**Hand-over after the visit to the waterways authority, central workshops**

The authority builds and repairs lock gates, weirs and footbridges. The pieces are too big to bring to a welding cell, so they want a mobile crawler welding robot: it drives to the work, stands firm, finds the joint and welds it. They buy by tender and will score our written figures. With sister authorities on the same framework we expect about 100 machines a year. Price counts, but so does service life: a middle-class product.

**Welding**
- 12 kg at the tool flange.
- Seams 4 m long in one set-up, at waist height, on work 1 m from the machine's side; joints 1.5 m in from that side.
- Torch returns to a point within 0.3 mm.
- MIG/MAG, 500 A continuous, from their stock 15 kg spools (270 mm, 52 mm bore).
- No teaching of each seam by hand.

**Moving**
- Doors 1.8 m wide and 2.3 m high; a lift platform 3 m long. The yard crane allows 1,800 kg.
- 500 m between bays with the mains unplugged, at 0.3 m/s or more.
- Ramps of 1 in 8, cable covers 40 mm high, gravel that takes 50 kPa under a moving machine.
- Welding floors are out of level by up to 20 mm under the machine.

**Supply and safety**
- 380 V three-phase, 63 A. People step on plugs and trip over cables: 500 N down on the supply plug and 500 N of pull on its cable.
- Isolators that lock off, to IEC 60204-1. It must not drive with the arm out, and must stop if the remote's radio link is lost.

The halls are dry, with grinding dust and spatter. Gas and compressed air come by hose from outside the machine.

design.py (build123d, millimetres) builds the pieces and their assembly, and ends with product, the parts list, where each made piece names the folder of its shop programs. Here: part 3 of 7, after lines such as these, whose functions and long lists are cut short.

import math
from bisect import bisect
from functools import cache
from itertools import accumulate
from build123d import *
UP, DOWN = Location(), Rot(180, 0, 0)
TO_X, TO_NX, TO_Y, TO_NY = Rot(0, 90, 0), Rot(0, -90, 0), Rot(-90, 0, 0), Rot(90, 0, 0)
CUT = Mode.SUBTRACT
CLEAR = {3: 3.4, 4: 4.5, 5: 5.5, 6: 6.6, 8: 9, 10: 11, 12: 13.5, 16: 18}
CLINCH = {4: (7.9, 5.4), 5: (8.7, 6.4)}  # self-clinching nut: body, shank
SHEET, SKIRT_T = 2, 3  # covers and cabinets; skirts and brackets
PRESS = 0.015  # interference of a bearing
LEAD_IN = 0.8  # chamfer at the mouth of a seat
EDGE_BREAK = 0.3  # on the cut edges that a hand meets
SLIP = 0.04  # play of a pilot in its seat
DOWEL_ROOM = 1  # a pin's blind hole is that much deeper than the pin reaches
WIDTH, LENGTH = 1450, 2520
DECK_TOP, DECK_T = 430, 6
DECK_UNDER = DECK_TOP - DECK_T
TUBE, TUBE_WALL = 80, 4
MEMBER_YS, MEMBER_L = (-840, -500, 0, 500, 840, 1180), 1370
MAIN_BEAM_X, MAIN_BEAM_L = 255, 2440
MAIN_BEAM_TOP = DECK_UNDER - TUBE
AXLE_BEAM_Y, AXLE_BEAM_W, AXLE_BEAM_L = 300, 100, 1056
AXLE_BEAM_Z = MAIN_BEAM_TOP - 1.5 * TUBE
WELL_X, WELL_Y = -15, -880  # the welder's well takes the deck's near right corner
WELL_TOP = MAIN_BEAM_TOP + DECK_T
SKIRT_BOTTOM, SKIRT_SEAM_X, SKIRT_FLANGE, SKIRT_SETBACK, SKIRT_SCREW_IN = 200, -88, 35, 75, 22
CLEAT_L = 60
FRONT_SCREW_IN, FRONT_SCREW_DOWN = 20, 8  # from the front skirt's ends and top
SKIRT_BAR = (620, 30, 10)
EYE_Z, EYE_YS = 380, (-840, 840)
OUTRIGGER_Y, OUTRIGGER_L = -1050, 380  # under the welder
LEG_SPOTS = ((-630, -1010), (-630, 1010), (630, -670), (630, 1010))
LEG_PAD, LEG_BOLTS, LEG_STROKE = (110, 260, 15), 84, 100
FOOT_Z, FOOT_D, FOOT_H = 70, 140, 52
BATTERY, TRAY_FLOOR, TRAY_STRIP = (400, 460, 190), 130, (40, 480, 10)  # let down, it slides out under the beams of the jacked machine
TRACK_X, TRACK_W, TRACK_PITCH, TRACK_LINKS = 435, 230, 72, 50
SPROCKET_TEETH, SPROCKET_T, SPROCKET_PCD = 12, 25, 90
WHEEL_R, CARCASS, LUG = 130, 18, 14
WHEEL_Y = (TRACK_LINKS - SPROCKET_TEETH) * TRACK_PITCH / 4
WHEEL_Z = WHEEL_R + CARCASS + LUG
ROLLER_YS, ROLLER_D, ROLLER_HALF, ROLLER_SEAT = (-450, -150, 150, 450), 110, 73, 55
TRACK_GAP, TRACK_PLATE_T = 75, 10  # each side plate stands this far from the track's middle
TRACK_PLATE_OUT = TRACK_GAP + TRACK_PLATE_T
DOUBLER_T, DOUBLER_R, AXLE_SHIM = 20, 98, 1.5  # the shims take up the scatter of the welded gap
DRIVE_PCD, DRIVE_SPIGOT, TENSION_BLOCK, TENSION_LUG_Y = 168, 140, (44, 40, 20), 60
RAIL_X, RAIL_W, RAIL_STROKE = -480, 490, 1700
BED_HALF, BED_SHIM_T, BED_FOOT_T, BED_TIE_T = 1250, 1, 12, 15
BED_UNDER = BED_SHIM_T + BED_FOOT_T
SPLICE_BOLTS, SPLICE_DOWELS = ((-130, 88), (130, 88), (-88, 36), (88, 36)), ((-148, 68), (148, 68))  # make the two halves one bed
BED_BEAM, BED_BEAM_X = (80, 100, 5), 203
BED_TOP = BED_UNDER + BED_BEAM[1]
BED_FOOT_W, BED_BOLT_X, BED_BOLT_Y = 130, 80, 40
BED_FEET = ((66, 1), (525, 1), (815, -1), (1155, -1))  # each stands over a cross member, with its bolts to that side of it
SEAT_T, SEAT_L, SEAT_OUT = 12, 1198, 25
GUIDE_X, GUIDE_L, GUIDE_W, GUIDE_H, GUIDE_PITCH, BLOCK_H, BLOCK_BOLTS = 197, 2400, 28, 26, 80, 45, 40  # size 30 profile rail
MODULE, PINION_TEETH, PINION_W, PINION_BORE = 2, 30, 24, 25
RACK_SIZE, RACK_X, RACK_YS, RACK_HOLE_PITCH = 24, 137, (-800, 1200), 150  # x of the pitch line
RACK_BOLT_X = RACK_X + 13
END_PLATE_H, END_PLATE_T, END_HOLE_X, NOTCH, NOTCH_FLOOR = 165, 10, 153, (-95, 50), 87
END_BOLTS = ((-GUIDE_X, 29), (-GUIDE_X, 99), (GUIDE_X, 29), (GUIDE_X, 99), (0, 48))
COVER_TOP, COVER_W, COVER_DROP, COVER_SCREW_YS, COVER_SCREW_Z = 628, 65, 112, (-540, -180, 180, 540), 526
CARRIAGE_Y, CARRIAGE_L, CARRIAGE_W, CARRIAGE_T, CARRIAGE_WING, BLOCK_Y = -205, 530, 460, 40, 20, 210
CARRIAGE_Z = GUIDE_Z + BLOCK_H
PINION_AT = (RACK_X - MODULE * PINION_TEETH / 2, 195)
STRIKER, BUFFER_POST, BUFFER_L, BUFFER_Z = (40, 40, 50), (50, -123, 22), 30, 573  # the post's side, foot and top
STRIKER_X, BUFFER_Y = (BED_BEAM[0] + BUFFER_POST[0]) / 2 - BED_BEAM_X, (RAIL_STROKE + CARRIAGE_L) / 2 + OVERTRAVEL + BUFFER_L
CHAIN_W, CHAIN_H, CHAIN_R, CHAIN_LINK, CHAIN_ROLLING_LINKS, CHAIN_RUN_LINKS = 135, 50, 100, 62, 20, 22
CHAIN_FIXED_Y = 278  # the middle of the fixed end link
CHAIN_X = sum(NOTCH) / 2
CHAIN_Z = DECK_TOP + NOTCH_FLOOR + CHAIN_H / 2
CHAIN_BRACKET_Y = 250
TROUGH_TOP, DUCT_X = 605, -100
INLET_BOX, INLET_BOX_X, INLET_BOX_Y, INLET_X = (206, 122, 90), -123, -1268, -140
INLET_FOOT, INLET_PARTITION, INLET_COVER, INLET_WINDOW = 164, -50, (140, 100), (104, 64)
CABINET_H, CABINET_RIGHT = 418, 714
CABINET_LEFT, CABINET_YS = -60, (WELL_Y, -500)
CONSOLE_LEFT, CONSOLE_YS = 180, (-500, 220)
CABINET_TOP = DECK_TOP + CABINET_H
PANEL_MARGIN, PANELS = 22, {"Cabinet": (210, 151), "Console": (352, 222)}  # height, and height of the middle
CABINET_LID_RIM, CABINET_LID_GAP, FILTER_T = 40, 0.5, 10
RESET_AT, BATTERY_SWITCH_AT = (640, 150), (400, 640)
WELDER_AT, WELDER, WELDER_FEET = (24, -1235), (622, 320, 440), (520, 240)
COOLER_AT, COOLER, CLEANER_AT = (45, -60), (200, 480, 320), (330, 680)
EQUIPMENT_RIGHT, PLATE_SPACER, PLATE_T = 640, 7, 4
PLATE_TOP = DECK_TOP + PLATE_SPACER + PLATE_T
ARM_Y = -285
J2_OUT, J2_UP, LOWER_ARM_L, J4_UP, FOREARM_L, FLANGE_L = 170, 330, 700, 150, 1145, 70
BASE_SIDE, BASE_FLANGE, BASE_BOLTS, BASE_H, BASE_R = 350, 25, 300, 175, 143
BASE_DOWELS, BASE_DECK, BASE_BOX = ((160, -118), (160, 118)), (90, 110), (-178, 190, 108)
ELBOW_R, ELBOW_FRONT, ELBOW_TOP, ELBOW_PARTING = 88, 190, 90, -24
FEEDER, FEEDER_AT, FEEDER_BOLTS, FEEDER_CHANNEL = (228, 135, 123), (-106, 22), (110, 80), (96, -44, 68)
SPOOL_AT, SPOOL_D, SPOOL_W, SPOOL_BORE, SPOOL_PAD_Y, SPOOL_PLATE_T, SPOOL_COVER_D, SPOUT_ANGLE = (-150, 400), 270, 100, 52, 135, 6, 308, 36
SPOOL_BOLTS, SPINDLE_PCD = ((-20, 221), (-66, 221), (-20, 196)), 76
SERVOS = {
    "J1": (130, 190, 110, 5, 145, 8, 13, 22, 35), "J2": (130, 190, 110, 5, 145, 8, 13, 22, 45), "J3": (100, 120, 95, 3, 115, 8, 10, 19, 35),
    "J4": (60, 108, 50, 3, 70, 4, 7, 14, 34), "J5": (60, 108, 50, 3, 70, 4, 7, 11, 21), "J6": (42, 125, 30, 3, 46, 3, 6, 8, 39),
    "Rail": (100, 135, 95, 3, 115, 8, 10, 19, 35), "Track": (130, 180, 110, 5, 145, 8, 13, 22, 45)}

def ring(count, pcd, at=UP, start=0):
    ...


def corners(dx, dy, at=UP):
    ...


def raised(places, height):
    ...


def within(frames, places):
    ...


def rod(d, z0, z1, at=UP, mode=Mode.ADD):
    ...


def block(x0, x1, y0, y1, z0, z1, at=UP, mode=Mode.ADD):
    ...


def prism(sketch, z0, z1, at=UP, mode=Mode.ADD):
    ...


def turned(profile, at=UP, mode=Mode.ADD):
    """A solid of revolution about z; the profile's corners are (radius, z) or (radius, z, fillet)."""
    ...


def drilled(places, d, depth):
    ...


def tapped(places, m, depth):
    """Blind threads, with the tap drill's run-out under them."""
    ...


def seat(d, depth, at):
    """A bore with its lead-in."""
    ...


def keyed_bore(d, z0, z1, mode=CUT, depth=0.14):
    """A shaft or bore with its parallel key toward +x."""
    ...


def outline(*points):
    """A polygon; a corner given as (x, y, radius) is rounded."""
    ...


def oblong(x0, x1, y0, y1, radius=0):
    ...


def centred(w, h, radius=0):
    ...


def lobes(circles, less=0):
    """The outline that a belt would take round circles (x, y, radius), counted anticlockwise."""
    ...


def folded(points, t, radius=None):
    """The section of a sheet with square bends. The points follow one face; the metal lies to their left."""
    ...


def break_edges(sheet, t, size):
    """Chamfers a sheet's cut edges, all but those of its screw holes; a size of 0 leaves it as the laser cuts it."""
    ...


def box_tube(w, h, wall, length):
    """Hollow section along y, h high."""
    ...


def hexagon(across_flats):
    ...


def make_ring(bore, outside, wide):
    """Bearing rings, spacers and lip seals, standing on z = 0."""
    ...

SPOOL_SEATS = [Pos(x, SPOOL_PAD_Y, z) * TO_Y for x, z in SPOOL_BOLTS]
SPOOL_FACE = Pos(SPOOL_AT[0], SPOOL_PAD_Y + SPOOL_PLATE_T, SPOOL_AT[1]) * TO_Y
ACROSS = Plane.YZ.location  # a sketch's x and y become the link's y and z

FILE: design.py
def make_feeder():
    """Four-roll drive and gas valve in their case; it stands on z = 0."""
    long, wide, high = FEEDER
    axis = Pos(0, -FEEDER_AT[1], J4_UP - ELBOW_TOP - SKIRT_T)
    feet = corners(*FEEDER_BOLTS, Pos(-45, 0, 0))
    with BuildPart() as feeder:
        prism(outline((-long / 2, 8), (long / 2, 8), (long / 2, 8 + high, 4), (-long / 2 + 14, 8 + high, 4), (-long / 2, high - 14, 4)), -wide / 2, wide / 2, TO_NY)
        rod(22, 0, 8, feet)
        block(-long / 2, long / 2, wide / 2 - 11, wide / 2 - 10, high + 7, high + 8, mode=CUT)  # joint of the door
        block(-60, 60, wide / 2 - 1.5, wide / 2, 0, 3, [Pos(10, 0, z) for z in range(42, 80, 9)], CUT)
        rod(46, long / 2, long / 2 + 26, axis * TO_X)  # torch socket
        rod(20, long / 2, long / 2 + 22, axis * TO_NX)  # conduit coupling
        rod(26, long / 2, long / 2 + 16, Pos(0, 30, 30) * TO_NX)  # welding cable
        block(-long / 2 - 5, -long / 2 + 4, wide / 2 - 34, wide / 2 - 8, high - 42, high - 18)  # door catch
        block(-16, 16, wide / 2, wide / 2 + 16, 16, 36, [Pos(x, 0, 0) for x in (-72, 84)])  # water couplings
        rod(6, 0, 12, feet, CUT)
    return feeder.part


def make_spool_bracket():
    """In the turret's frame."""
    with BuildPart() as plate:
        prism(lobes([(*SPOOL_AT, 62), (-96, 232, 24), (-62, 200, 16), (-16, 198, 15), (-8, 250, 22)]), -SPOOL_PAD_Y - SPOOL_PLATE_T, -SPOOL_PAD_Y, TO_NY)
        rod(CLEAR[8], 0, SPOOL_PLATE_T, SPOOL_SEATS, CUT)
        drilled(ring(3, SPINDLE_PCD, SPOOL_FACE), 5, SPOOL_PLATE_T)
    return plate.part


SPOOL_Z = 20
COVER_DEPTH = SPOOL_Z + SPOOL_W + 12


def make_spool_spindle():
    with BuildPart() as spindle:
        turned([(0, 3), (46, 3), (46, 7), (10, 7), (10, COVER_DEPTH - 3), (0, COVER_DEPTH - 3)])
        rod(CLEAR[5], 0, 8, ring(3, SPINDLE_PCD), CUT)
        rod(28, SPOOL_Z + 40, SPOOL_Z + 46)  # the brake's collar
        drilled(Pos(0, 0, COVER_DEPTH - 3), 6, 14)
    return spindle.part


def make_spool_hub():
    with BuildPart() as hub:
        turned([(10.1, SPOOL_Z - 4), (31, SPOOL_Z - 4), (31, SPOOL_Z), (SPOOL_BORE / 2, SPOOL_Z), (SPOOL_BORE / 2, SPOOL_Z + SPOOL_W + 6), (10.1, SPOOL_Z + SPOOL_W + 6)])
        rod(28.2, SPOOL_Z + 39.9, SPOOL_Z + 46, mode=CUT)
    return hub.part


def make_spool():
    r, bore, web = SPOOL_D / 2, SPOOL_BORE / 2, 5
    with BuildPart() as spool:
        turned([(bore, 0), (r, 0), (r, web), (72, web), (72, SPOOL_W - web), (r, SPOOL_W - web), (r, SPOOL_W), (68, SPOOL_W), (68, SPOOL_W - 30), (bore + 5, SPOOL_W - 30), (bore + 5, SPOOL_W), (bore, SPOOL_W)])
        block(68, r - 1, -1, 1, SPOOL_W, SPOOL_W + 3, ring(36, 0))
        block(bore + 4, 69, -1.5, 1.5, SPOOL_W - 30, SPOOL_W - 2, ring(6, 0))
    return spool.part


def make_wire_coil():
    with BuildPart() as coil:
        turned([(72, 5), (SPOOL_D / 2 - 4, 5), (SPOOL_D / 2 - 4, SPOOL_W - 5), (72, SPOOL_W - 5)])
    return coil.part


SPOUT = Rot(0, 0, 180 + SPOUT_ANGLE) * Pos(0, 0, 34) * TO_X


def make_spool_cover_back():
    r = SPOOL_COVER_D / 2
    with BuildPart() as cover:
        turned([(0, 0), (r - 4, 0, 14), (r, 62), (r + 6, 62), (r + 6, 66), (r - 3, 66), (r - 7, 3, 11), (0, 3)])
        turned([(0, r - 9), (26, r - 9), (13, r + 62), (20, r + 62), (20, r + 68), (0, r + 68)], SPOUT)
        turned([(0, r - 20), (22, r - 20), (22, r - 6), (5, r + 60), (5, r + 68), (0, r + 68)], SPOUT, CUT)
        rod(CLEAR[6], 0, 3, ring(3, SPINDLE_PCD), CUT)
    return cover.part


def make_spool_cover_front():
    r = SPOOL_COVER_D / 2
    with BuildPart() as cover:
        turned([(3.3, COVER_DEPTH), (r - 4, COVER_DEPTH, 14), (r, 70), (r + 6, 70), (r + 6, 66), (r - 3, 66), (r - 7, COVER_DEPTH - 3, 11), (3.3, COVER_DEPTH - 3)])
    return cover.part


TRACKS = [Pos(side * TRACK_X, 0, WHEEL_Z) for side in (-1, 1)]
OUTBOARD = [track * Pos(0, WHEEL_Y, 0) * way for track, way in zip(TRACKS, (TO_NX, TO_X))]  # the sprockets' axes
ROLLER_Z = ROLLER_D / 2 - WHEEL_R
ROLLER_SPOTS = [(y, ROLLER_Z) for y in ROLLER_YS] + [(0, -ROLLER_Z)]  # the last carries the top run
WHEEL_SPOTS = ROLLER_SPOTS + [(-WHEEL_Y, 0)]  # the idler
DRIVE_BOLTS = ring(8, DRIVE_PCD, Pos(0, 0, -TRACK_PLATE_OUT - 15) * DOWN, 22.5)
DRIVE_MOTOR_FACE = Pos(0, 0, -TRACK_PLATE_OUT - 92)
SPROCKET_BOLTS = ring(8, SPROCKET_PCD, Pos(0, 0, SPROCKET_T / 2))


def track_links():
    """Each link's place on the loop's inner face, with +z outward."""
    straight, half = (TRACK_LINKS - SPROCKET_TEETH) // 2, SPROCKET_TEETH // 2
    run = [Pos(0, k * TRACK_PITCH / 2 - WHEEL_Y, WHEEL_R) for k in range(2 * straight)]
    run += [Pos(0, WHEEL_Y, 0) * Rot(-90 * k / half, 0, 0) * Pos(0, 0, WHEEL_R) for k in range(2 * half)]
    loop = within([UP, DOWN], run)
    return loop[::2], loop[1::2]


@cache
def make_track():
    windows, cores = track_links()
    wheels = [(-WHEEL_Y, 0, WHEEL_R), (WHEEL_Y, 0, WHEEL_R)]
    with BuildPart() as track:
        prism(lobes(wheels, -CARCASS), -TRACK_W / 2, TRACK_W / 2, ACROSS)
        prism(lobes(wheels), -TRACK_W / 2, TRACK_W / 2, ACROSS, CUT)
        prism(outline((-17, CARCASS - 2), (17, CARCASS - 2), (11, CARCASS + LUG), (-11, CARCASS + LUG)), -TRACK_W / 2, TRACK_W / 2, within(cores, ACROSS))
        prism(outline((-12, 3), (12, 3), (6, -17), (-6, -17)), -9, 9, within(cores, [Pos(x, 0, 0) * ACROSS for x in (-35, 35)]))
        block(-14, 14, -18, 18, -4, CARCASS + 1, windows, CUT)
    return track.part


@cache
def make_track_plate():
    top, low, end = 120, ROLLER_Z - 32, WHEEL_Y + 104
    beam = centred(AXLE_BEAM_W + 0.6, TUBE + 0.6, 2 * TUBE_WALL)
    with BuildPart() as plate:
        prism(outline((-WHEEL_Y - 55, -45, 15), (-520, low, 40), (end - 50, low, 40), (end, -50, 40), (end, 50, 40), (end - 55, top, 40), (-400, top, 40), (-WHEEL_Y - 55, 45, 15)), 0, TRACK_PLATE_T)
        prism(beam, 0, TRACK_PLATE_T, [Pos(y, AXLE_BEAM_Z - WHEEL_Z + 0.3, 0) for y in (-AXLE_BEAM_Y, AXLE_BEAM_Y)], CUT)
        prism(centred(150, 90, 30), 0, TRACK_PLATE_T, [Pos(y, 25, 0) for y in (-125, 125)], CUT)
        rod(CLEAR[12], 0, TRACK_PLATE_T, [Pos(y, z, 0) for y, z in ROLLER_SPOTS], CUT)
        prism(lobes([(-25, 0, 6.75), (20, 0, 6.75)]), 0, TRACK_PLATE_T, Pos(-WHEEL_Y, 0, 0), CUT)
        rod(DRIVE_SPIGOT + 0.4, 0, TRACK_PLATE_T, Pos(WHEEL_Y, 0, 0), CUT)
        rod(CLEAR[10], 0, TRACK_PLATE_T, ring(8, DRIVE_PCD, Pos(WHEEL_Y, 0, 0), 22.5), CUT)
    return plate.part


@cache
def make_drive_doubler():
    """Welded all round on the inner side plate and to the axle beam, to which it takes the track's pull; the gearbox is screwed into it."""
    root, low, drive = AXLE_BEAM_Y + AXLE_BEAM_W / 2, -30, Pos(WHEEL_Y, 0, 0)
    with BuildPart() as plate:
        prism(outline((root, low), (ROLLER_YS[-1] + 50, low, 20), (WHEEL_Y - 80, -DOUBLER_R, 20), (WHEEL_Y, -DOUBLER_R), (WHEEL_Y, DOUBLER_R), (root, DOUBLER_R)), 0, DOUBLER_T)
        rod(2 * DOUBLER_R, 0, DOUBLER_T, drive)
        rod(DRIVE_SPIGOT + 2, 0, DOUBLER_T, drive, CUT)
        rod(10, 0, DOUBLER_T, ring(8, DRIVE_PCD, drive, 22.5), CUT)
    return plate.part


@cache
def make_roller():
    """Its rim runs between the track's guide lugs; a 6205 sits in each end."""
    seat_r = (52 - PRESS) / 2
    half = [(23, ROLLER_SEAT), (seat_r, ROLLER_SEAT), (seat_r, ROLLER_HALF - LEAD_IN), (seat_r + LEAD_IN, ROLLER_HALF), (34, ROLLER_HALF), (35, ROLLER_HALF - 1), (35, 22), (ROLLER_D / 2 - 2, 22), (ROLLER_D / 2, 20)]
    with BuildPart() as roller:
        turned(half + [(r, -z) for r, z in half[::-1]])
    return roller.part


@cache
def make_roller_axle():
    end, seat_r = TRACK_GAP - AXLE_SHIM, 12.505
    half = [(0, end), (seat_r - LEAD_IN, end), (seat_r, end - LEAD_IN), (seat_r, ROLLER_SEAT), (15.5, ROLLER_SEAT)]
    with BuildPart() as axle:
        turned(half + [(r, -z) for r, z in half[::-1]])
        tapped([Pos(0, 0, end), Pos(0, 0, -end) * DOWN], 12, 25)
    return axle.part


SPACER_L = TRACK_GAP - AXLE_SHIM - ROLLER_SEAT - 15


def make_axle_spacer():
    """Backs a bearing's inner ring against the shims and the side plate, which takes the thrust of a skid turn."""
    return make_ring(25.2, 31, SPACER_L)


@cache
def make_idler_ring():
    with BuildPart() as idler:
        rod(2 * WHEEL_R, 0, SPROCKET_T)
        rod(ROLLER_D + 0.4, 0, SPROCKET_T, mode=CUT)
        rod(32, 0, SPROCKET_T, ring(8, 186), CUT)
    return idler.part


@cache
def make_sprocket():
    with BuildPart() as sprocket:
        rod(2 * WHEEL_R, 0, SPROCKET_T)
        prism(outline((WHEEL_R - 4, -16), (WHEEL_R + 20, -7, 4), (WHEEL_R + 20, 7, 4), (WHEEL_R - 4, 16)), 0, SPROCKET_T, ring(SPROCKET_TEETH, 0))
        rod(60.4, 0, SPROCKET_T, mode=CUT)
        rod(36, 0, SPROCKET_T, ring(6, 182), CUT)
        drilled(raised(SPROCKET_BOLTS, SPROCKET_T / 2), CLEAR[10], SPROCKET_T)
    return sprocket.part


@cache
def make_tension_block():
    long, high, thick = TENSION_BLOCK
    with BuildPart() as part:
        prism(centred(long, high, 3), 0, thick)
        rod(14, 0, thick, mode=CUT)
    return part.part


@cache
def make_tension_lug():
    with BuildPart() as lug:
        prism(oblong(0, 26, -20, 20), 0, 15)
        rod(10, 0, 15, Pos(11, 0, 0), CUT)
    return lug.part


@cache
def make_track_gearbox():
    """Its flange seats on the inner side plate; +z is outboard."""
    seat_z, back = -TRACK_PLATE_OUT, DRIVE_MOTOR_FACE.position.Z
    with BuildPart() as case:
        turned([(0, back), (62, back), (62, back + 20), (70, back + 24), (70, seat_z - 15), (95, seat_z - 15), (95, seat_z), (DRIVE_SPIGOT / 2, seat_z), (DRIVE_SPIGOT / 2, -42), (DRIVE_SPIGOT / 2 - 2, -40), (0, -40)])
        prism(centred(130, 130, 10), back, back + 16)
        drilled(DRIVE_BOLTS, CLEAR[10], 15)
        drilled(DRIVE_MOTOR_FACE * DOWN, SERVOS["Track"][2] + SLIP, 6)
        drilled(ring(4, SERVOS["Track"][4], DRIVE_MOTOR_FACE * DOWN, 45), 8, 16)
        rod(40, back, -40, mode=CUT)
        rod(100.4, -100, -40, mode=CUT)
        rod(110.4, -70.2, -59.8, mode=CUT)
    return case.part


@cache
def make_track_output():
    face = -SPROCKET_T / 2
    with BuildPart() as hub:
        turned([(0, -99.8), (50, -99.8), (50, -70), (55, -70), (55, -60), (50, -60), (50, -39), (60, -39), (60, face), (30, face), (30, face + 7), (29, face + 8), (0, face + 8)])
        drilled(raised(SPROCKET_BOLTS, -SPROCKET_T), 10, 20)
    return hub.part


# ======== Deck ========

def skirt_screws(length):
    """Along a skirt's flange."""
    return [Pos(k * (length / 2 - SKIRT_SETBACK - 30), SKIRT_SCREW_IN - SKIRT_T, -SKIRT_T) * DOWN for k in (-1, 0, 1)]


SKIRT_H = DECK_UNDER - SKIRT_BOTTOM
SIDE_RUN = LENGTH - 2 * SKIRT_T - 2
SKIRT_LENGTHS = {"Front skirt": WIDTH / 2 + SKIRT_SEAM_X - 1, "Rear skirt": WIDTH / 2 - 1, "Left skirt": SIDE_RUN / 2 - 1, "Right skirt": (LENGTH / 2 - SKIRT_T - WELL_Y) / 2 - 2}
SKIRTS = {
    "Front skirt": [Pos((SKIRT_LENGTHS["Front skirt"] - WIDTH) / 2, -LENGTH / 2, DECK_UNDER)],
    "Rear skirt": [Pos(side * (WIDTH / 4 + 0.5), LENGTH / 2, DECK_UNDER) * Rot(0, 0, 180) for side in (-1, 1)],
    "Left skirt": [Pos(-WIDTH / 2, side * (SIDE_RUN / 4 + 0.5), DECK_UNDER) * Rot(0, 0, -90) for side in (-1, 1)],
    "Right skirt": [Pos(WIDTH / 2, WELL_Y + (k + 0.5) * (SKIRT_LENGTHS["Right skirt"] + 2), DECK_UNDER) * Rot(0, 0, 90) for k in range(2)]}
SKIRT_SCREWS = {name: within(places, skirt_screws(SKIRT_LENGTHS[name])) for name, places in SKIRTS.items() if name != "Front skirt"}
FRONT_SKIRT = SKIRTS["Front skirt"][0] * TO_NY
FRONT_SCREWS = [Pos(k * (SKIRT_LENGTHS["Front skirt"] / 2 - FRONT_SCREW_IN), -FRONT_SCREW_DOWN, 0) for k in (-1, 0, 1)]
CABLE_EYE = Pos(257, -SKIRT_BAR[1] / 2, 0)  # under the inlet; it takes the pull on the supply cable
EYES = [Pos(side * WIDTH / 2, y, EYE_Z) * (TO_X if side > 0 else TO_NX) for side in (-1, 1) for y in EYE_YS]
CLEATS = [Pos(x, SKIRT_T - LENGTH / 2, MAIN_BEAM_TOP) for x in (60, 420, 640)] + [Pos(WIDTH / 2 - SKIRT_T, y, MAIN_BEAM_TOP) * Rot(0, 0, 90) for y in (-1130, -940)]
CLEAT_SCREW = Pos(0, SKIRT_SCREW_IN, -SKIRT_T) * DOWN
BEDS = [Pos(RAIL_X, side * BED_HALF / 2, DECK_TOP) for side in (-1, 1)]
FEET = [Pos(RAIL_X, side * y, DECK_TOP) * Rot(0, 0, 90 - 90 * side * way) for side in (-1, 1) for y, way in BED_FEET]
BED_BOLTS = within(FEET, [Pos(x, BED_BOLT_Y, -DECK_T) * DOWN for x in (-BED_BOLT_X, BED_BOLT_X)])
TROUGH_SCREWS = [Pos(WELL_X - 20, y, DECK_UNDER) * DOWN for y in (-1090, -930)] + [Pos(DUCT_X - 20, y, DECK_UNDER) * DOWN for y in (-720, -300, 70)]
INLET_FACE = Pos(INLET_BOX_X, INLET_BOX_Y, DECK_TOP + INLET_BOX[1] / 2) * TO_Y
INLET_BOX_SCREWS = [Pos(INLET_BOX_X + x, INLET_BOX_Y + y, DECK_TOP + SKIRT_T) for x in (-88, 88) for y in (INLET_BOX[2] + 18, INLET_FOOT - 14)]
HOODS = {"Cabinet": (CABINET_LEFT, CABINET_YS), "Console": (CONSOLE_LEFT, CONSOLE_YS)}
HOOD_SCREWS = {name: [Pos(x, y, DECK_TOP + SHEET) for x in (left - 17, CABINET_RIGHT - 23) for y in (ys[0] + 100, ys[1] - 100)] for name, (left, ys) in HOODS.items()}
PLATE_SCREWS = {name: [Pos(x, y, PLATE_TOP) for x in (left + 24, EQUIPMENT_RIGHT - 12) for y in (ys[0] + 26, ys[1] - 26)] for name, (left, ys) in HOODS.items()}
COOLER_SCREWS = corners(COOLER[0] - 60, COOLER[1] + 26, Pos(*COOLER_AT, DECK_TOP + 4))
CLEANER_SCREWS = corners(190, 150, Pos(*CLEANER_AT, DECK_TOP + 10))
WELDER_BASE = Pos(WELDER_AT[0] + WELDER[0] / 2, WELDER_AT[1] + WELDER[1] / 2, WELL_TOP)
WELDER_SCREWS = corners(*WELDER_FEET, WELDER_BASE * Pos(0, 0, -DECK_T) * DOWN)
CABLE_HOLE, DUCT_HOLE, HOSE_HOLE, CHAIN_FEED = (420, 95), (-184, 150), (45, 290), (-490, 178)  # ways through the deck
DECK_FEED, TRAY_FEED, TRAY_FEED_Y = (170, 80, 20), (124, 80, 20), CHAIN_FEED[1] + 7  # the cuts that the chain's cables rise through
AISLE_Y = -720  # between the cabinet's two rows of units
HOOD_GLANDS = [Pos(CABINET_LEFT, AISLE_Y, z) * TO_NX for z in (480, 550)]
CONSOLE_GLAND = Pos(CONSOLE_LEFT, -400, 560) * TO_NX
WELDER_LEADS = [Pos(WELL_X, y, 520) * TO_X for y in (-1130, -1000)]
DUCT_GLANDS = [Pos(DUCT_X, p.position.Y, p.position.Z) * TO_X for p in HOOD_GLANDS + [CONSOLE_GLAND]]
TRAY_SCREWS = [Pos(side * (MAIN_BEAM_X - 10), y, MAIN_BEAM_TOP - TUBE - TRAY_STRIP[2] - SKIRT_T) * DOWN for side in (-1, 1) for y in (-190, 0, 190)]
BATTERY_SCREWS = corners(BATTERY[0] - 80, BATTERY[1] - 80, Pos(0, 0, TRAY_FLOOR - SKIRT_T) * DOWN)
LEG_TOPS = [Pos(x, y, DECK_UNDER - LEG_PAD[2]) for x, y in LEG_SPOTS]
LEG_SCREWS = corners(LEG_BOLTS, LEG_BOLTS, Pos(0, 0, -12) * DOWN)


def upright(places):
    return [Pos(p.position.X, p.position.Y, 0) for p in places]


@cache
def make_axle_beam():
    return box_tube(AXLE_BEAM_W, TUBE, TUBE_WALL, AXLE_BEAM_L)


@cache
def make_main_beam():
    return box_tube(TUBE, TUBE, TUBE_WALL, MAIN_BEAM_L)


def make_outrigger():
    return box_tube(TUBE, TUBE, TUBE_WALL, OUTRIGGER_L)


@cache
def make_tray_strip():
    """Gives the battery tray's screws their length of thread."""
    with BuildPart() as strip:
        prism(centred(*TRAY_STRIP[:2], 3), 0, TRAY_STRIP[2])
        rod(8, 0, TRAY_STRIP[2], [Pos(0, p.position.Y, 0) for p in TRAY_SCREWS[:3]], CUT)
    return strip.part


@cache
def make_cross_member():
    return box_tube(TUBE, TUBE, TUBE_WALL, MEMBER_L)


FRONT_MEMBER_L = MEMBER_L / 2 + WELL_X


def make_front_member():
    return box_tube(TUBE, TUBE, TUBE_WALL, FRONT_MEMBER_L)


@cache
def make_eye_block():
    """Closes a cross member's end and takes a lifting eye."""
    thick = (WIDTH - MEMBER_L) / 2 - SKIRT_T - 1
    with BuildPart() as part:
        block(-35, 35, -TUBE / 2, TUBE / 2, 0, thick)
        rod(20, 0, thick, mode=CUT)
    return part.part


def make_deck(edge=EDGE_BREAK):
    w, l = WIDTH / 2, LENGTH / 2
    with BuildPart() as deck:
        prism(outline((-w, -l), (WELL_X, -l), (WELL_X, WELL_Y, 3), (w, WELL_Y), (w, l), (-w, l)), 0, DECK_T)
        rod(CLEAR[12], 0, DECK_T, upright(BED_BOLTS), CUT)
        rod(CLEAR[4], 0, DECK_T, upright(TROUGH_SCREWS), CUT)
        rod(5, 0, DECK_T, upright(sum([*SKIRT_SCREWS.values(), *HOOD_SCREWS.values(), *PLATE_SCREWS.values()], [])), CUT)
        rod(6, 0, DECK_T, upright(COOLER_SCREWS + CLEANER_SCREWS + INLET_BOX_SCREWS), CUT)
        rod(90, 0, DECK_T, [Pos(*hole, 0) for hole in (CABLE_HOLE, DUCT_HOLE, HOSE_HOLE)], CUT)
        prism(centred(*DECK_FEED), 0, DECK_T, Pos(*CHAIN_FEED, 0), CUT)
        break_edges(deck, DECK_T, edge)
    return deck.part


def make_well_floor():
    with BuildPart() as floor:
        prism(oblong(WELL_X, WIDTH / 2 - SKIRT_T - 1, SKIRT_T + 1 - LENGTH / 2, WELL_Y, 5), 0, DECK_T)
        rod(CLEAR[8], 0, DECK_T, upright(WELDER_SCREWS), CUT)
        rod(5, 0, DECK_T, upright(within(CLEATS, CLEAT_SCREW)), CUT)
    return floor.part


@cache
def make_leg_pad():
    with BuildPart() as part:
        block(-LEG_PAD[0] / 2, LEG_PAD[0] / 2, -LEG_PAD[1] / 2, LEG_PAD[1] / 2, 0, LEG_PAD[2])
        rod(10, 0, LEG_PAD[2], upright(LEG_SCREWS), CUT)
    return part.part


LEG_L = DECK_UNDER - LEG_PAD[2] - FOOT_Z - FOOT_H


@cache
def make_jack():
    """Hangs from z = 0; its motor stands toward +y."""
    with BuildPart() as jack:
        prism(centred(LEG_PAD[0], LEG_PAD[0], 8), -12, 0)
        rod(88, 8 - LEG_L, -12)
        block(-28, 28, 0, 116, -150, -110)
        rod(56, -255, -150, Pos(0, 84, 0))
        drilled(LEG_SCREWS, CLEAR[10], 12)
        rod(60.2, -LEG_L, -20.2, mode=CUT)
        rod(68.2, -48.2 - LEG_STROKE, -20.2, mode=CUT)
    return jack.part


@cache
def make_jack_ram():
    with BuildPart() as ram:
        turned([(0, -LEG_L - 24), (10, -LEG_L - 24), (10, -LEG_L), (30, -LEG_L), (30, -48), (34, -48), (34, -20.4), (0, -20.4)])
    return ram.part


@cache
def make_foot():
    r = FOOT_D / 2
    with BuildPart() as foot:
        turned([(0, 0), (r - 1, 0), (r, 1), (r, 8), (r - 2, 10), (50, 10), (50, FOOT_H - 2), (48, FOOT_H), (0, FOOT_H)])
        tapped(Pos(0, 0, FOOT_H), 20, 28)
    return foot.part


def make_battery_tray(edge=EDGE_BREAK):
    half, brim, top = BATTERY[0] / 2 + 20, MAIN_BEAM_X + 10, MAIN_BEAM_TOP - TUBE - TRAY_STRIP[2] - SKIRT_T - TRAY_FLOOR
    with BuildPart() as tray:
        prism(folded([(-brim, top), (-half - SKIRT_T, top), (-half - SKIRT_T, -SKIRT_T), (half + SKIRT_T, -SKIRT_T), (half + SKIRT_T, top), (brim, top)], SKIRT_T), -240, 240, TO_NY)
        drilled([Pos(0, 0, -TRAY_FLOOR) * p for p in TRAY_SCREWS + BATTERY_SCREWS], CLEAR[8], SKIRT_T)
        break_edges(tray, SKIRT_T, edge)
    return tray.part


def make_battery():
    with BuildPart() as battery:
        prism(centred(*BATTERY[:2], 8), 0, BATTERY[2] - 25)
        prism(centred(BATTERY[0] + 6, BATTERY[1] + 6, 10), BATTERY[2] - 25, BATTERY[2])
        block(-20, 20, BATTERY[1] / 2, BATTERY[1] / 2 + 14, 136, 160, Pos(120, 0, 0))  # plug
        rod(8, 0, 14, upright(BATTERY_SCREWS), CUT)
    return battery.part


@cache
def make_skirt(name, index=0, edge=EDGE_BREAK):
    """Its outer face lies on y = 0, and its flange under the deck on z = 0."""
    half = SKIRT_LENGTHS[name] / 2
    flange, relief = half - SKIRT_SETBACK, 3 * SKIRT_T
    with BuildPart() as skirt:
        prism(outline((-half, -SKIRT_H, 2), (half, -SKIRT_H, 2), (half, 0), (-half, 0)), -SKIRT_T, 0, TO_NY)
        block(-flange - 4, flange + 4, 0, SKIRT_T, -relief, 0, mode=CUT)
        prism(folded([(SKIRT_FLANGE, 0), (0, 0), (0, -relief)], SKIRT_T), -flange, flange, ACROSS)
        drilled(skirt_screws(2 * half), CLEAR[5], SKIRT_T)
        if name in ("Left skirt", "Right skirt"):
            eyes = EYES[:2] if name == "Left skirt" else EYES[2:]
            drilled(SKIRTS[name][index].inverse() * eyes[index], 54, SKIRT_T)
        break_edges(skirt, SKIRT_T, edge)
    return skirt.part


def make_front_skirt(edge=EDGE_BREAK):
    """Flat, and screwed on from the front. The outer face is on z = 0."""
    half = SKIRT_LENGTHS["Front skirt"] / 2
    with BuildPart() as skirt:
        prism(outline((-half, -SKIRT_H, 14), (half, -SKIRT_H, 2), (half, 0), (-half, 0)), -SKIRT_T, 0)
        drilled(FRONT_SCREWS, CLEAR[5], SKIRT_T)
        drilled(CABLE_EYE, CLEAR[10], SKIRT_T)
        break_edges(skirt, SKIRT_T, edge)
    return skirt.part


def make_skirt_bar():
    """Welded under the deck's front edge; it takes the front skirt's screws and the supply cable's eye, and backs the skirt"""
    long, high, thick = SKIRT_BAR
    with BuildPart() as bar:
        block(-long / 2, long / 2, -high, 0, -thick, 0)
        drilled(FRONT_SCREWS, 5, thick)
        drilled(CABLE_EYE, 10, thick)
    return bar.part


def make_well_skirt(edge=EDGE_BREAK):
    """Runs round the near right corner."""
    with BuildPart() as skirt:
        prism(folded([(SKIRT_SEAM_X + 1 - WIDTH / 2, 0), (0, 0), (0, WELL_Y + LENGTH / 2 - 1)], SKIRT_T), 0, DECK_TOP - SKIRT_BOTTOM)
        block(SKIRT_SEAM_X - WIDTH / 2, WELL_X + 1 - WIDTH / 2, 0, SKIRT_T, SKIRT_H, SKIRT_H + DECK_T, mode=CUT)
        break_edges(skirt, SKIRT_T, edge)
    return skirt.part


@cache
def make_cleat():
    with BuildPart() as cleat:
        prism(folded([(SKIRT_FLANGE + 3, 0), (0, 0), (0, -40)], SKIRT_T), -CLEAT_L / 2, CLEAT_L / 2, ACROSS)
        drilled(CLEAT_SCREW, CLEAR[5], SKIRT_T)
    return cleat.part


# ======== Rail ========

BED_BEAM_L = BED_HALF - 2 * BED_TIE_T
GUIDE_YS = [GUIDE_PITCH * (k + 0.5) - GUIDE_L / 2 for k in range(GUIDE_L // GUIDE_PITCH)]
RACK_HOLE_YS = [RACK_HOLE_PITCH * (k + 0.5) - GUIDE_L / 2 for k in range(GUIDE_L // RACK_HOLE_PITCH)]
RACK_BOLTS = [Pos(RACK_BOLT_X, y, RACK_SIZE - 7) for y in RACK_HOLE_YS if y > RACK_YS[0] + 20]
BLOCKS = corners(2 * GUIDE_X, 2 * BLOCK_Y)
BLOCK_SCREWS = within(BLOCKS, corners(BLOCK_BOLTS, BLOCK_BOLTS, Pos(0, 0, CARRIAGE_WING - 9)))
BASE_ON_CARRIAGE = Pos(0, ARM_Y - CARRIAGE_Y, CARRIAGE_T) * Rot(0, 0, 180)
GEARBOX_SEAT = Pos(*PINION_AT, CARRIAGE_WING)
GEARBOX_SCREWS = ring(4, 110, GEARBOX_SEAT * Pos(0, 0, -CARRIAGE_WING) * DOWN, 45)
RAIL_MOTOR_FACE = Pos(0, 0, 85) * DOWN
PINION_Z = -BLOCK_H - CARRIAGE_WING + 1
STRIKERS = [Pos(STRIKER_X, side * (CARRIAGE_L - STRIKER[1]) / 2, -STRIKER[2]) for side in (-1, 1)]
STRIKER_SCREWS = [Pos(x, 0, 10) * DOWN for x in (-10, 10)]
CHAIN_BRACKET = Pos(CHAIN_X, CHAIN_BRACKET_Y, CARRIAGE_T)
CHAIN_RISE = CHAIN_Z + 2 * CHAIN_R - CHAIN_H / 2 - CARRIAGE_Z - CARRIAGE_T
BRACKET_SCREWS, CHAIN_SCREWS = [Pos(x, -25, SKIRT_T) for x in (-45, 45)], [Pos(x, 40, CHAIN_RISE + 4) for x in (-40, 40)]
TRAY_TOP = NOTCH_FLOOR - SHEET
TRAY_PLAY = 0.5  # each side of the chain tray in the ties' notches
CHAIN_ANCHORS = [Pos(RAIL_X + CHAIN_X + x, y, DECK_TOP + TRAY_TOP) for y in (40 - BED_HALF, CHAIN_FIXED_Y) for x in (-40, 40)]
END_FACES = [Pos(RAIL_X, side * (BED_HALF + END_PLATE_T), DECK_TOP) for side in (-1, 1)]
BUFFER_SEATS = [Pos(RAIL_X + STRIKER_X, side * BUFFER_Y, BUFFER_Z) * Rot(0, 0, 90 + 90 * side) for side in (-1, 1)]
SENSOR_AT, SHELF_T, SWITCH_PITCH = Pos(0, 42, -60), 12, 1


@cache
def make_bed_beam():
    with BuildPart() as beam:
        add(box_tube(*BED_BEAM, BED_BEAM_L))
        drilled([Pos(BED_BEAM[0] / 2, y, COVER_SCREW_Z - DECK_TOP - BED_UNDER - BED_BEAM[1] / 2) * TO_X for y in COVER_SCREW_YS], 5, BED_BEAM[2])
    return beam.part


@cache
def make_bed_foot():
    with BuildPart() as foot:
        prism(centred(RAIL_W - 4, BED_FOOT_W, 3), 0, BED_FOOT_T)
        rod(12, 0, BED_FOOT_T, [Pos(x, BED_BOLT_Y, 0) for x in (-BED_BOLT_X, BED_BOLT_X)], CUT)
    return foot.part


@cache
def make_bed_shim():
    """Under each end of a foot. Its thickness is chosen to level the rail seats on the welded deck"""
    with BuildPart() as shim:
        prism(oblong(BED_BOLT_X - 40, RAIL_W / 2 - 2, -BED_FOOT_W / 2, BED_FOOT_W / 2, 3), 0, BED_SHIM_T)
        rod(CLEAR[12], 0, BED_SHIM_T, Pos(BED_BOLT_X, BED_BOLT_Y, 0), CUT)
    return shim.part


def notched(half, low, top, floor, radius):
    left, right = NOTCH
    return outline((-half, low), (half, low), (half, top), (right, top, radius), (right, floor), (left, floor), (left, top, radius), (-half, top))


@cache
def make_bed_tie():
    with BuildPart() as tie:
        prism(notched(RAIL_W / 2 - 2, BED_UNDER, BED_TOP, TRAY_TOP, 3), 0, BED_TIE_T)
        rod(8, 0, BED_TIE_T, [Pos(x, z, 0) for x, z in END_BOLTS], CUT)
        rod(CLEAR[12], 0, BED_TIE_T, [Pos(x, z, 0) for x, z in SPLICE_BOLTS], CUT)
        rod(10, 0, BED_TIE_T, [Pos(x, z, 0) for x, z in SPLICE_DOWELS], CUT)
        rod(30, 0, BED_TIE_T, Pos(STRIKER_X, 40, 0), CUT)  # way for the limit switch's cable
    return tie.part


@cache
def make_seat_bar(rack):
    """The rail lies along y at x = 0. Only the rack's side has a shoulder: the other rail is lined up from that one by the carriage."""
    inner = RACK_X - GUIDE_X - 2 if rack else -SEAT_OUT
    with BuildPart() as bar:
        block(inner, SEAT_OUT, -SEAT_L / 2, SEAT_L / 2, 0, SEAT_T)
        rod(8, 0, SEAT_T, [Pos(0, y - GUIDE_L / 4, 0) for y in GUIDE_YS if y > 0], CUT)
        if rack:
            block(GUIDE_W / 2, SEAT_OUT, -SEAT_L / 2, SEAT_L / 2, SEAT_T, SEAT_T + 4)
            rod(6, 0, SEAT_T, [Pos(RACK_BOLT_X - GUIDE_X, y - GUIDE_L / 4, 0) for y in RACK_HOLE_YS if y > 0], CUT)
    return bar.part


def guide_section(play=0):
    half, waist = GUIDE_W / 2 + play, 10.25 + play
    side = [(half, -play), (half, 8), (waist, 11), (waist, 16), (half, 19 - play), (half, GUIDE_H - 2), (half - 2, GUIDE_H + play)]
    return outline(*side, *[(-x, z) for x, z in side[::-1]])


@cache
def make_guide():
    with BuildPart() as rail:
        prism(guide_section(), -GUIDE_L / 2, GUIDE_L / 2, TO_NY)
        holes = [Pos(0, y, GUIDE_H) for y in GUIDE_YS]
        drilled(holes, 9, GUIDE_H)
        drilled(holes, 14, 12)
    return rail.part


@cache
def make_guide_block():
    with BuildPart() as part:
        block(-30, 30, -35, 35, 6, BLOCK_H)
        prism(oblong(-29, 29, 6.5, BLOCK_H - 1, 3), -48.7, 48.7, TO_NY)  # end caps and wipers
        prism(guide_section(0.05), -50, 50, TO_NY, CUT)
        drilled(corners(BLOCK_BOLTS, BLOCK_BOLTS, Pos(0, 0, BLOCK_H)), 8, 12)
    return part.part


def make_rack():
    """In the rail's frame; its teeth point to -x. The play of its holes lets it be set to the pinion."""
    pitch, flank = math.pi * MODULE, math.tan(math.radians(20))
    mesh = CARRIAGE_Y + PINION_AT[1]
    gaps = [mesh + k * pitch for k in range(math.ceil((RACK_YS[0] + 4 - mesh) / pitch), math.floor((RACK_YS[1] - 4 - mesh) / pitch) + 1)]
    tip, root, half = RACK_X - MODULE, RACK_X + 1.25 * MODULE, pitch / 4 + 0.03
    teeth = [p for y in gaps for p in ((tip, y - half - MODULE * flank), (root, y - half + 1.25 * MODULE * flank), (root, y + half - 1.25 * MODULE * flank), (tip, y + half + MODULE * flank))]
    with BuildPart() as rack:
        prism(outline((tip, RACK_YS[0]), *teeth, (tip, RACK_YS[1]), (tip + RACK_SIZE, RACK_YS[1]), (tip + RACK_SIZE, RACK_YS[0])), 0, RACK_SIZE)
        drilled(RACK_BOLTS, 7, RACK_SIZE)
        rod(11, 0, 7, RACK_BOLTS, CUT)
    return rack.part


def make_pinion():
    """Involute teeth of 20 degrees, with 0.1 of backlash."""
    pitch_r, angle = MODULE * PINION_TEETH / 2, math.radians(20)
    base_r, root_r, tip_r = pitch_r * math.cos(angle), pitch_r - 1.25 * MODULE, pitch_r + MODULE
    involute = lambda a: math.tan(a) - a
    half = lambda r: (math.pi * MODULE / 2 - 0.1) / (2 * pitch_r) + involute(angle) - involute(math.acos(min(base_r / r, 1)))
    flank = [(r * math.cos(half(r)), r * math.sin(half(r))) for r in (base_r + (tip_r - base_r) * k / 4 for k in range(5))]
    root = ((root_r - 0.5) * math.cos(half(base_r)), (root_r - 0.5) * math.sin(half(base_r)))
    with BuildSketch() as tooth:
        with BuildLine():
            Line(root, flank[0])
            Spline(*flank)
            ThreePointArc(flank[-1], (tip_r, 0), (flank[-1][0], -flank[-1][1]))
            Spline(*[(x, -y) for x, y in flank])
            Polyline((flank[0][0], -flank[0][1]), (root[0], -root[1]), root)
        make_face()
    with BuildPart() as pinion:
        rod(2 * root_r, 0, PINION_W)
        prism(tooth.sketch, 0, PINION_W, ring(PINION_TEETH, 0))
        keyed_bore(PINION_BORE, 0, PINION_W)
    return pinion.part


def make_rail_gearbox():
    """Stands on z = 0, with its output pointing down."""
    top = RAIL_MOTOR_FACE.position.Z
    with BuildPart() as case:
        prism(centred(96, 96, 9), 0, 14)
        rod(80, -12, 0)
        rod(88, 14, top - 16)
        prism(centred(100, 100, 8), top - 16, top)
        drilled(Pos(0, 0, top), SERVOS["Rail"][2] + SLIP, 4)
        drilled(ring(4, SERVOS["Rail"][4], Pos(0, 0, top), 45), 8, 16)
        rod(8, 0, 14, ring(4, 110, start=45), CUT)
        rod(34, 30, top, mode=CUT)
        rod(32.2, -12, 30, mode=CUT)
        rod(60.4, 9.8, 30.2, mode=CUT)
    return case.part


def make_rail_output():
    with BuildPart() as shaft:
        turned([(0, PINION_Z + PINION_W), (16, PINION_Z + PINION_W), (16, 10), (30, 10), (30, 30), (0, 30)])
        rod(PINION_BORE - 0.03, PINION_Z + 0.5, PINION_Z + PINION_W)
        block(0, PINION_BORE / 2 + 3, -3.98, 3.98, PINION_Z + 0.5, PINION_Z + PINION_W)  # DIN 6885 key 8 x 7
        rod(8, PINION_Z, PINION_Z + 19, mode=CUT)
    return shaft.part


def make_carriage():
    l = CARRIAGE_L / 2
    with BuildPart() as carriage:
        prism(centred(CARRIAGE_W, CARRIAGE_L, 6), 0, CARRIAGE_WING)
        block(-BASE_SIDE / 2, BASE_SIDE / 2, -l, l, CARRIAGE_WING, CARRIAGE_T)
        prism(oblong(-54, 130, -54, 90, 12), 0, CARRIAGE_T, GEARBOX_SEAT, CUT)
        seat(80 + SLIP, CARRIAGE_WING, GEARBOX_SEAT)
        drilled(GEARBOX_SCREWS, CLEAR[8], CARRIAGE_WING)
        drilled(BLOCK_SCREWS, CLEAR[8], CARRIAGE_WING)
        rod(14, 0, CARRIAGE_T, BLOCK_SCREWS, CUT)
        drilled(corners(BASE_BOLTS, BASE_BOLTS, BASE_ON_CARRIAGE), 16, CARRIAGE_T)
        drilled([BASE_ON_CARRIAGE * Pos(x, y, 0) for x, y in BASE_DOWELS], 12, 15 + DOWEL_ROOM)
        tapped(raised(within(CHAIN_BRACKET, BRACKET_SCREWS), -SKIRT_T), 6, 12)
        tapped(raised(within(STRIKERS, STRIKER_SCREWS), 10 - STRIKER[2]), 6, 12)
    return carriage.part


@cache
def make_striker():
    with BuildPart() as striker:
        block(-STRIKER[0] / 2, STRIKER[0] / 2, -STRIKER[1] / 2, STRIKER[1] / 2, 0, STRIKER[2])
        drilled(STRIKER_SCREWS, CLEAR[6], STRIKER[2])
        rod(11, 0, 10, STRIKER_SCREWS, CUT)
    return striker.part


@cache
def make_buffer_post():
    """Welded to the bed beam's side. The buffer sits on y = 0 and looks along +y."""
    side, foot, top = BUFFER_POST
    with BuildPart() as post:
        block(-side / 2, side / 2, -side, 0, foot, top)
        tapped(TO_Y, 8, 12)
    return post.part


@cache
def make_switch_shelf():
    """The limit switch (IEC 60947-5-2, M12 x 1) is screwed in to 2 under the striker, and locked by its nut."""
    with BuildPart() as shelf:
        block(-BUFFER_POST[0] / 2, BUFFER_POST[0] / 2, -SENSOR_AT.position.Y, 20, -SHELF_T, 0)
        drilled(UP, 12, SHELF_T)
    return shelf.part


@cache
def make_limit_switch():
    with BuildPart() as switch:
        rod(12, -22, 35)
        prism(hexagon(17), 0, 4)
    return switch.part

@cache
def make_chain_tray(edge=EDGE_BREAK):
    left, right = NOTCH[0] + TRAY_PLAY, NOTCH[1] - TRAY_PLAY
    with BuildPart() as tray:
        prism(folded([(left, 58), (left, 0), (right, 0), (right, 58)], SHEET), -BED_HALF / 2 + 1, BED_HALF / 2 - 1, TO_NY)
        prism(centred(*TRAY_FEED), 0, SHEET, Pos(CHAIN_X, TRAY_FEED_Y - BED_HALF / 2, 0), CUT)  # the cables rise here
        rod(CLINCH[5][1], 0, SHEET, [Pos(CHAIN_X + x, y - BED_HALF / 2, 0) for y in (40, CHAIN_FIXED_Y) for x in (-40, 40)], CUT)
        break_edges(tray, SHEET, edge)
    return tray.part


def chain_links(places):
    """Side plates and two cross bars for each link, which runs along y."""
    w, h, l = CHAIN_W / 2, CHAIN_H / 2, CHAIN_LINK / 2
    prism(centred(CHAIN_LINK + 16, CHAIN_H, 16), -5, 5, within(places, [Pos(x, 0, 0) * ACROSS for x in (5 - w, w - 5)]))
    block(5 - w, w - 5, 12 - l, l - 12, -2, 2, within(places, [Pos(0, 0, z) for z in (2 - h, h - 2)]))


def make_chain_run():
    """The empty links that fill the tray up to the feed; the first is screwed down near y = 0."""
    with BuildPart() as chain:
        chain_links([Pos(0, (k + 0.5) * CHAIN_LINK + 9, 0) for k in range(CHAIN_RUN_LINKS)])
        rod(CLEAR[5], -CHAIN_H / 2, 0, [Pos(x, 40, 0) for x in (-40, 40)], CUT)
        rod(12, 0, CHAIN_H, [Pos(x, 40, 0) for x in (-40, 40)], CUT)
    return chain.part


@cache
def make_chain_end():
    """An end link: one is screwed to the carriage and one to the tray. Every cable and hose is tied to a tooth of its two combs."""
    with BuildPart() as link:
        chain_links([UP])
        prism(outline((-3, -18), (-3, -40), (-5, -40), (-5, -44), (5, -44), (5, -40), (3, -40), (3, -18)), -2, 2, [Pos(x, 0, side * (CHAIN_H / 2 - 2)) for x in range(-42, 43, 14) for side in (-1, 1)])
        rod(CLEAR[5], -CHAIN_H / 2, 0, [Pos(x, 0, 0) for x in (-40, 40)], CUT)
        rod(12, 0, CHAIN_H, [Pos(x, 0, 0) for x in (-40, 40)], CUT)
    return link.part


def make_chain_bracket():
    with BuildPart() as bracket:
        prism(folded([(-42, 0), (0, 0), (0, CHAIN_RISE - SKIRT_T), (70, CHAIN_RISE - SKIRT_T)], SKIRT_T), -CHAIN_W / 2, CHAIN_W / 2, ACROSS)
        drilled(BRACKET_SCREWS, CLEAR[6], SKIRT_T)
        drilled(raised(CHAIN_SCREWS, -4), CLINCH[5][1], SKIRT_T)
    return bracket.part


@cache
def make_end_plate(edge=EDGE_BREAK):
    with BuildPart() as plate:
        prism(notched(RAIL_W / 2, 1, END_PLATE_H, NOTCH_FLOOR, 10), 0, END_PLATE_T)
        rod(CLEAR[8], 0, END_PLATE_T, [Pos(x, z, 0) for x, z in END_BOLTS], CUT)
        rod(CLEAR[6], 0, END_PLATE_T, [Pos(x, END_PLATE_H - 14, 0) for x in (-END_HOLE_X, END_HOLE_X)], CUT)
        break_edges(plate, END_PLATE_T, edge)
    return plate.part


@cache
def make_rail_cover(edge=EDGE_BREAK):
    """Its top is on z = 0 and its leg stands on the +x side."""
    with BuildPart() as cover:
        prism(folded([(0, -COVER_DROP), (0, 0), (-COVER_W, 0)], SHEET), -BED_HALF / 2 + 1, BED_HALF / 2 - 1, TO_NY)
        drilled([Pos(0, y, COVER_SCREW_Z - COVER_TOP) * TO_X for y in COVER_SCREW_YS], CLEAR[5], SHEET)
        break_edges(cover, SHEET, edge)
    return cover.part


def trough(right, y0, y1, screws, ways, lip):
    left, high = RAIL_X + RAIL_W / 2 + 5, TROUGH_TOP - DECK_TOP
    with BuildPart() as cover:
        prism(folded([(right - 34, 0), (right, 0), (right, high), (left, high), (left, high - lip)], SHEET), -y1, -y0, TO_NY)
        rod(CLINCH[4][1], 0, SHEET, upright(screws), CUT)
        drilled(within(Pos(0, 0, -DECK_TOP), ways), 50, SHEET)
    return cover.part


def make_trough(edge=EDGE_BREAK):
    with BuildPart() as cover:
        add(trough(WELL_X, 5 - LENGTH / 2, WELL_Y - 2, TROUGH_SCREWS[:2], WELDER_LEADS, TROUGH_TOP - DECK_TOP - 12))  # the left wall ends 12 over the deck
        block(WELL_X - 40, WELL_X, -LENGTH / 2, INLET_BOX_Y + INLET_FOOT + 3, 0, 3 * SHEET, mode=CUT)
        break_edges(cover, SHEET, edge)
    return cover.part


def make_duct(edge=EDGE_BREAK):
    with BuildPart() as cover:
        add(trough(DUCT_X, WELL_Y, CONSOLE_YS[1], TROUGH_SCREWS[2:], DUCT_GLANDS, 20))
        break_edges(cover, SHEET, edge)
    return cover.part


INLET = Pos(INLET_X - INLET_BOX_X, 0, 0) * DOWN
HOSE_INLETS = [Pos(-76, y, 0) * DOWN for y in (-22, 14)]  # gas and air
INLET_SCREWS = corners(32, 92, INLET * Pos(0, 0, 4))
INLET_WALLS = [Pos(x, 0, 0) * ACROSS for x in (-INLET_BOX[0] / 2, INLET_PARTITION - SKIRT_T, INLET_BOX[0] / 2 - SKIRT_T)]
INLET_ROOM = (INLET_BOX[0] / 2 - SKIRT_T - INLET_PARTITION, INLET_BOX[1] - 2 * SKIRT_T)
INLET_BACK = Pos(INLET_PARTITION + INLET_ROOM[0] / 2, 0, INLET_BOX[2])
INLET_COVER_SCREWS, INLET_GLAND = corners(INLET_COVER[0] - 16, INLET_COVER[1] - 16), Pos(-25, 8, SHEET)


def make_inlet_box():
    """Top, face and floor in one sheet; the floor runs on behind as the foot. Walls and back are welded in all round."""
    wide, high, deep = INLET_BOX
    with BuildPart() as box:
        prism(folded([(-high / 2, deep), (-high / 2, 0), (high / 2, 0), (high / 2, INLET_FOOT)], SKIRT_T), -wide / 2, wide / 2, ACROSS)
        prism(centred(35, 76, 3), -SKIRT_T, 0, INLET, CUT)
        drilled(raised(INLET_SCREWS, -4), CLINCH[4][1], SKIRT_T)
        drilled(within(INLET_FACE.inverse(), INLET_BOX_SCREWS), 7.5, SKIRT_T)  # wide, to take up the play of bending
        drilled(HOSE_INLETS, 12.5, SKIRT_T)
    return box.part


@cache
def make_inlet_wall():
    """Two close the box's sides, and the third parts the live room from the gas and air fittings. Its tail stiffens the foot"""
    half, deep = INLET_ROOM[1] / 2, INLET_BOX[2]
    with BuildPart() as wall:
        prism(outline((-half, deep), (-half, SKIRT_T, SKIRT_T), (half, SKIRT_T, SKIRT_T), (half, INLET_FOOT), (half - 12, INLET_FOOT), (half - 32, deep, 3)), 0, SKIRT_T)
    return wall.part


def make_inlet_back():
    """The socket is wired through its window"""
    with BuildPart() as back:
        prism(centred(*INLET_ROOM), -PLATE_T, 0)
        prism(centred(*INLET_WINDOW, 8), -PLATE_T, 0, mode=CUT)
        drilled(INLET_COVER_SCREWS, 4, PLATE_T)
    return back.part


def make_inlet_cover():
    """Shuts the live room, bedded in sealant, and carries the supply cable's gland"""
    with BuildPart() as cover:
        prism(centred(*INLET_COVER, 6), 0, SHEET)
        rod(CLEAR[4], 0, SHEET, INLET_COVER_SCREWS, CUT)
        drilled(INLET_GLAND, 32.5, SHEET)
    return cover.part


def make_cable_gland():
    """EN 62444, M32 x 1.5."""
    with BuildPart() as gland:
        turned([(0, -9), (16, -9), (16, 12), (17, 12), (17, 28, 5), (0, 28)])
        prism(hexagon(36), 0, 5, [UP, Pos(0, 0, 12)])
        Hole(10)
    return gland.part


def make_inlet_socket():
    with BuildPart() as socket:
        prism(centred(44, 104, 4), 0, 4)
        prism(centred(42, 82, 4), 4, 26)
        prism(centred(34, 72, 3), -18, 0)
        rod(CLEAR[4], 0, 4, corners(32, 92), CUT)
    return socket.part


def make_inlet_hood():
    with BuildPart() as hood:
        prism(outline((-41, 26), (41, 26), (41, 66, 6), (10, 92, 6), (-41, 92, 6)), -21, 21, ACROSS)
        prism(hexagon(38), 92, 100, Pos(0, -16, 0))
        turned([(0, 100), (18, 100), (18, 114, 5), (0, 114)], Pos(0, -16, 0))
        block(-10, 10, -4, 4, 14 + 12, 46, [Pos(0, y, 0) for y in (-44, 44)])  # locking levers
    return hood.part


@cache
def make_hose_inlet():
    with BuildPart() as fitting:
        turned([(3, -16), (6, -16), (6, 0), (10, 0), (10, 6), (7, 6), (7, 24), (3, 24)])
    return fitting.part


# ======== Cabinet and console ========

def panel_size(name):
    ys = HOODS[name][1]
    return ys[1] - ys[0] - 2 * PANEL_MARGIN - 12 * (name == "Console"), PANELS[name][0]


def panel_face(name):
    return Pos(CABINET_RIGHT, sum(HOODS[name][1]) / 2 + 6 * (name == "Console"), DECK_TOP + PANELS[name][1]) * ACROSS


def panel_screws(name):
    wide, high = panel_size(name)
    return corners(wide - 20, high - 20) + [Pos(0, side * (high / 2 - 10), 0) for side in (-1, 1)]


FAN_FACES = {"Cabinet": Pos(CABINET_LEFT + SHEET, -690, 740) * TO_X, "Console": Pos(CONSOLE_LEFT + SHEET, -415, 740) * TO_X}
FAN_SCREWS = within(list(FAN_FACES.values()), corners(105, 105))
EARTH_STUDS = {
    "Deck": Pos(651, -830, DECK_TOP), "Cabinet hood": Pos(CABINET_LEFT + SHEET, -820, 760) * TO_X, "Cabinet panel": Pos(CABINET_RIGHT, -820, 640) * TO_NX,
    "Console plate": Pos(620, -185, PLATE_TOP), "Console hood": Pos(CONSOLE_LEFT + SHEET, -250, 700) * TO_X, "Console panel": Pos(CABINET_RIGHT, -400, 690) * TO_NX,
    "Inlet box": INLET_FACE * Pos(50, 0, SKIRT_T), "Cabinet lid": Pos(560, -760, CABINET_TOP - SHEET) * DOWN}
HOOD_TOPS = {"Cabinet": CABINET_TOP - SHEET, "Console": CABINET_TOP}
CABINET_LID_SEATS = [Pos(x, y, CABINET_TOP - CABINET_LID_RIM + 14) * way for x, way in ((CABINET_LEFT, TO_NX), (CABINET_RIGHT, TO_X)) for y in (CABINET_YS[0] + 60, CABINET_YS[1] - 60)]
BATTERY_SWITCH = Pos(BATTERY_SWITCH_AT[0], CONSOLE_YS[1], BATTERY_SWITCH_AT[1]) * TO_Y
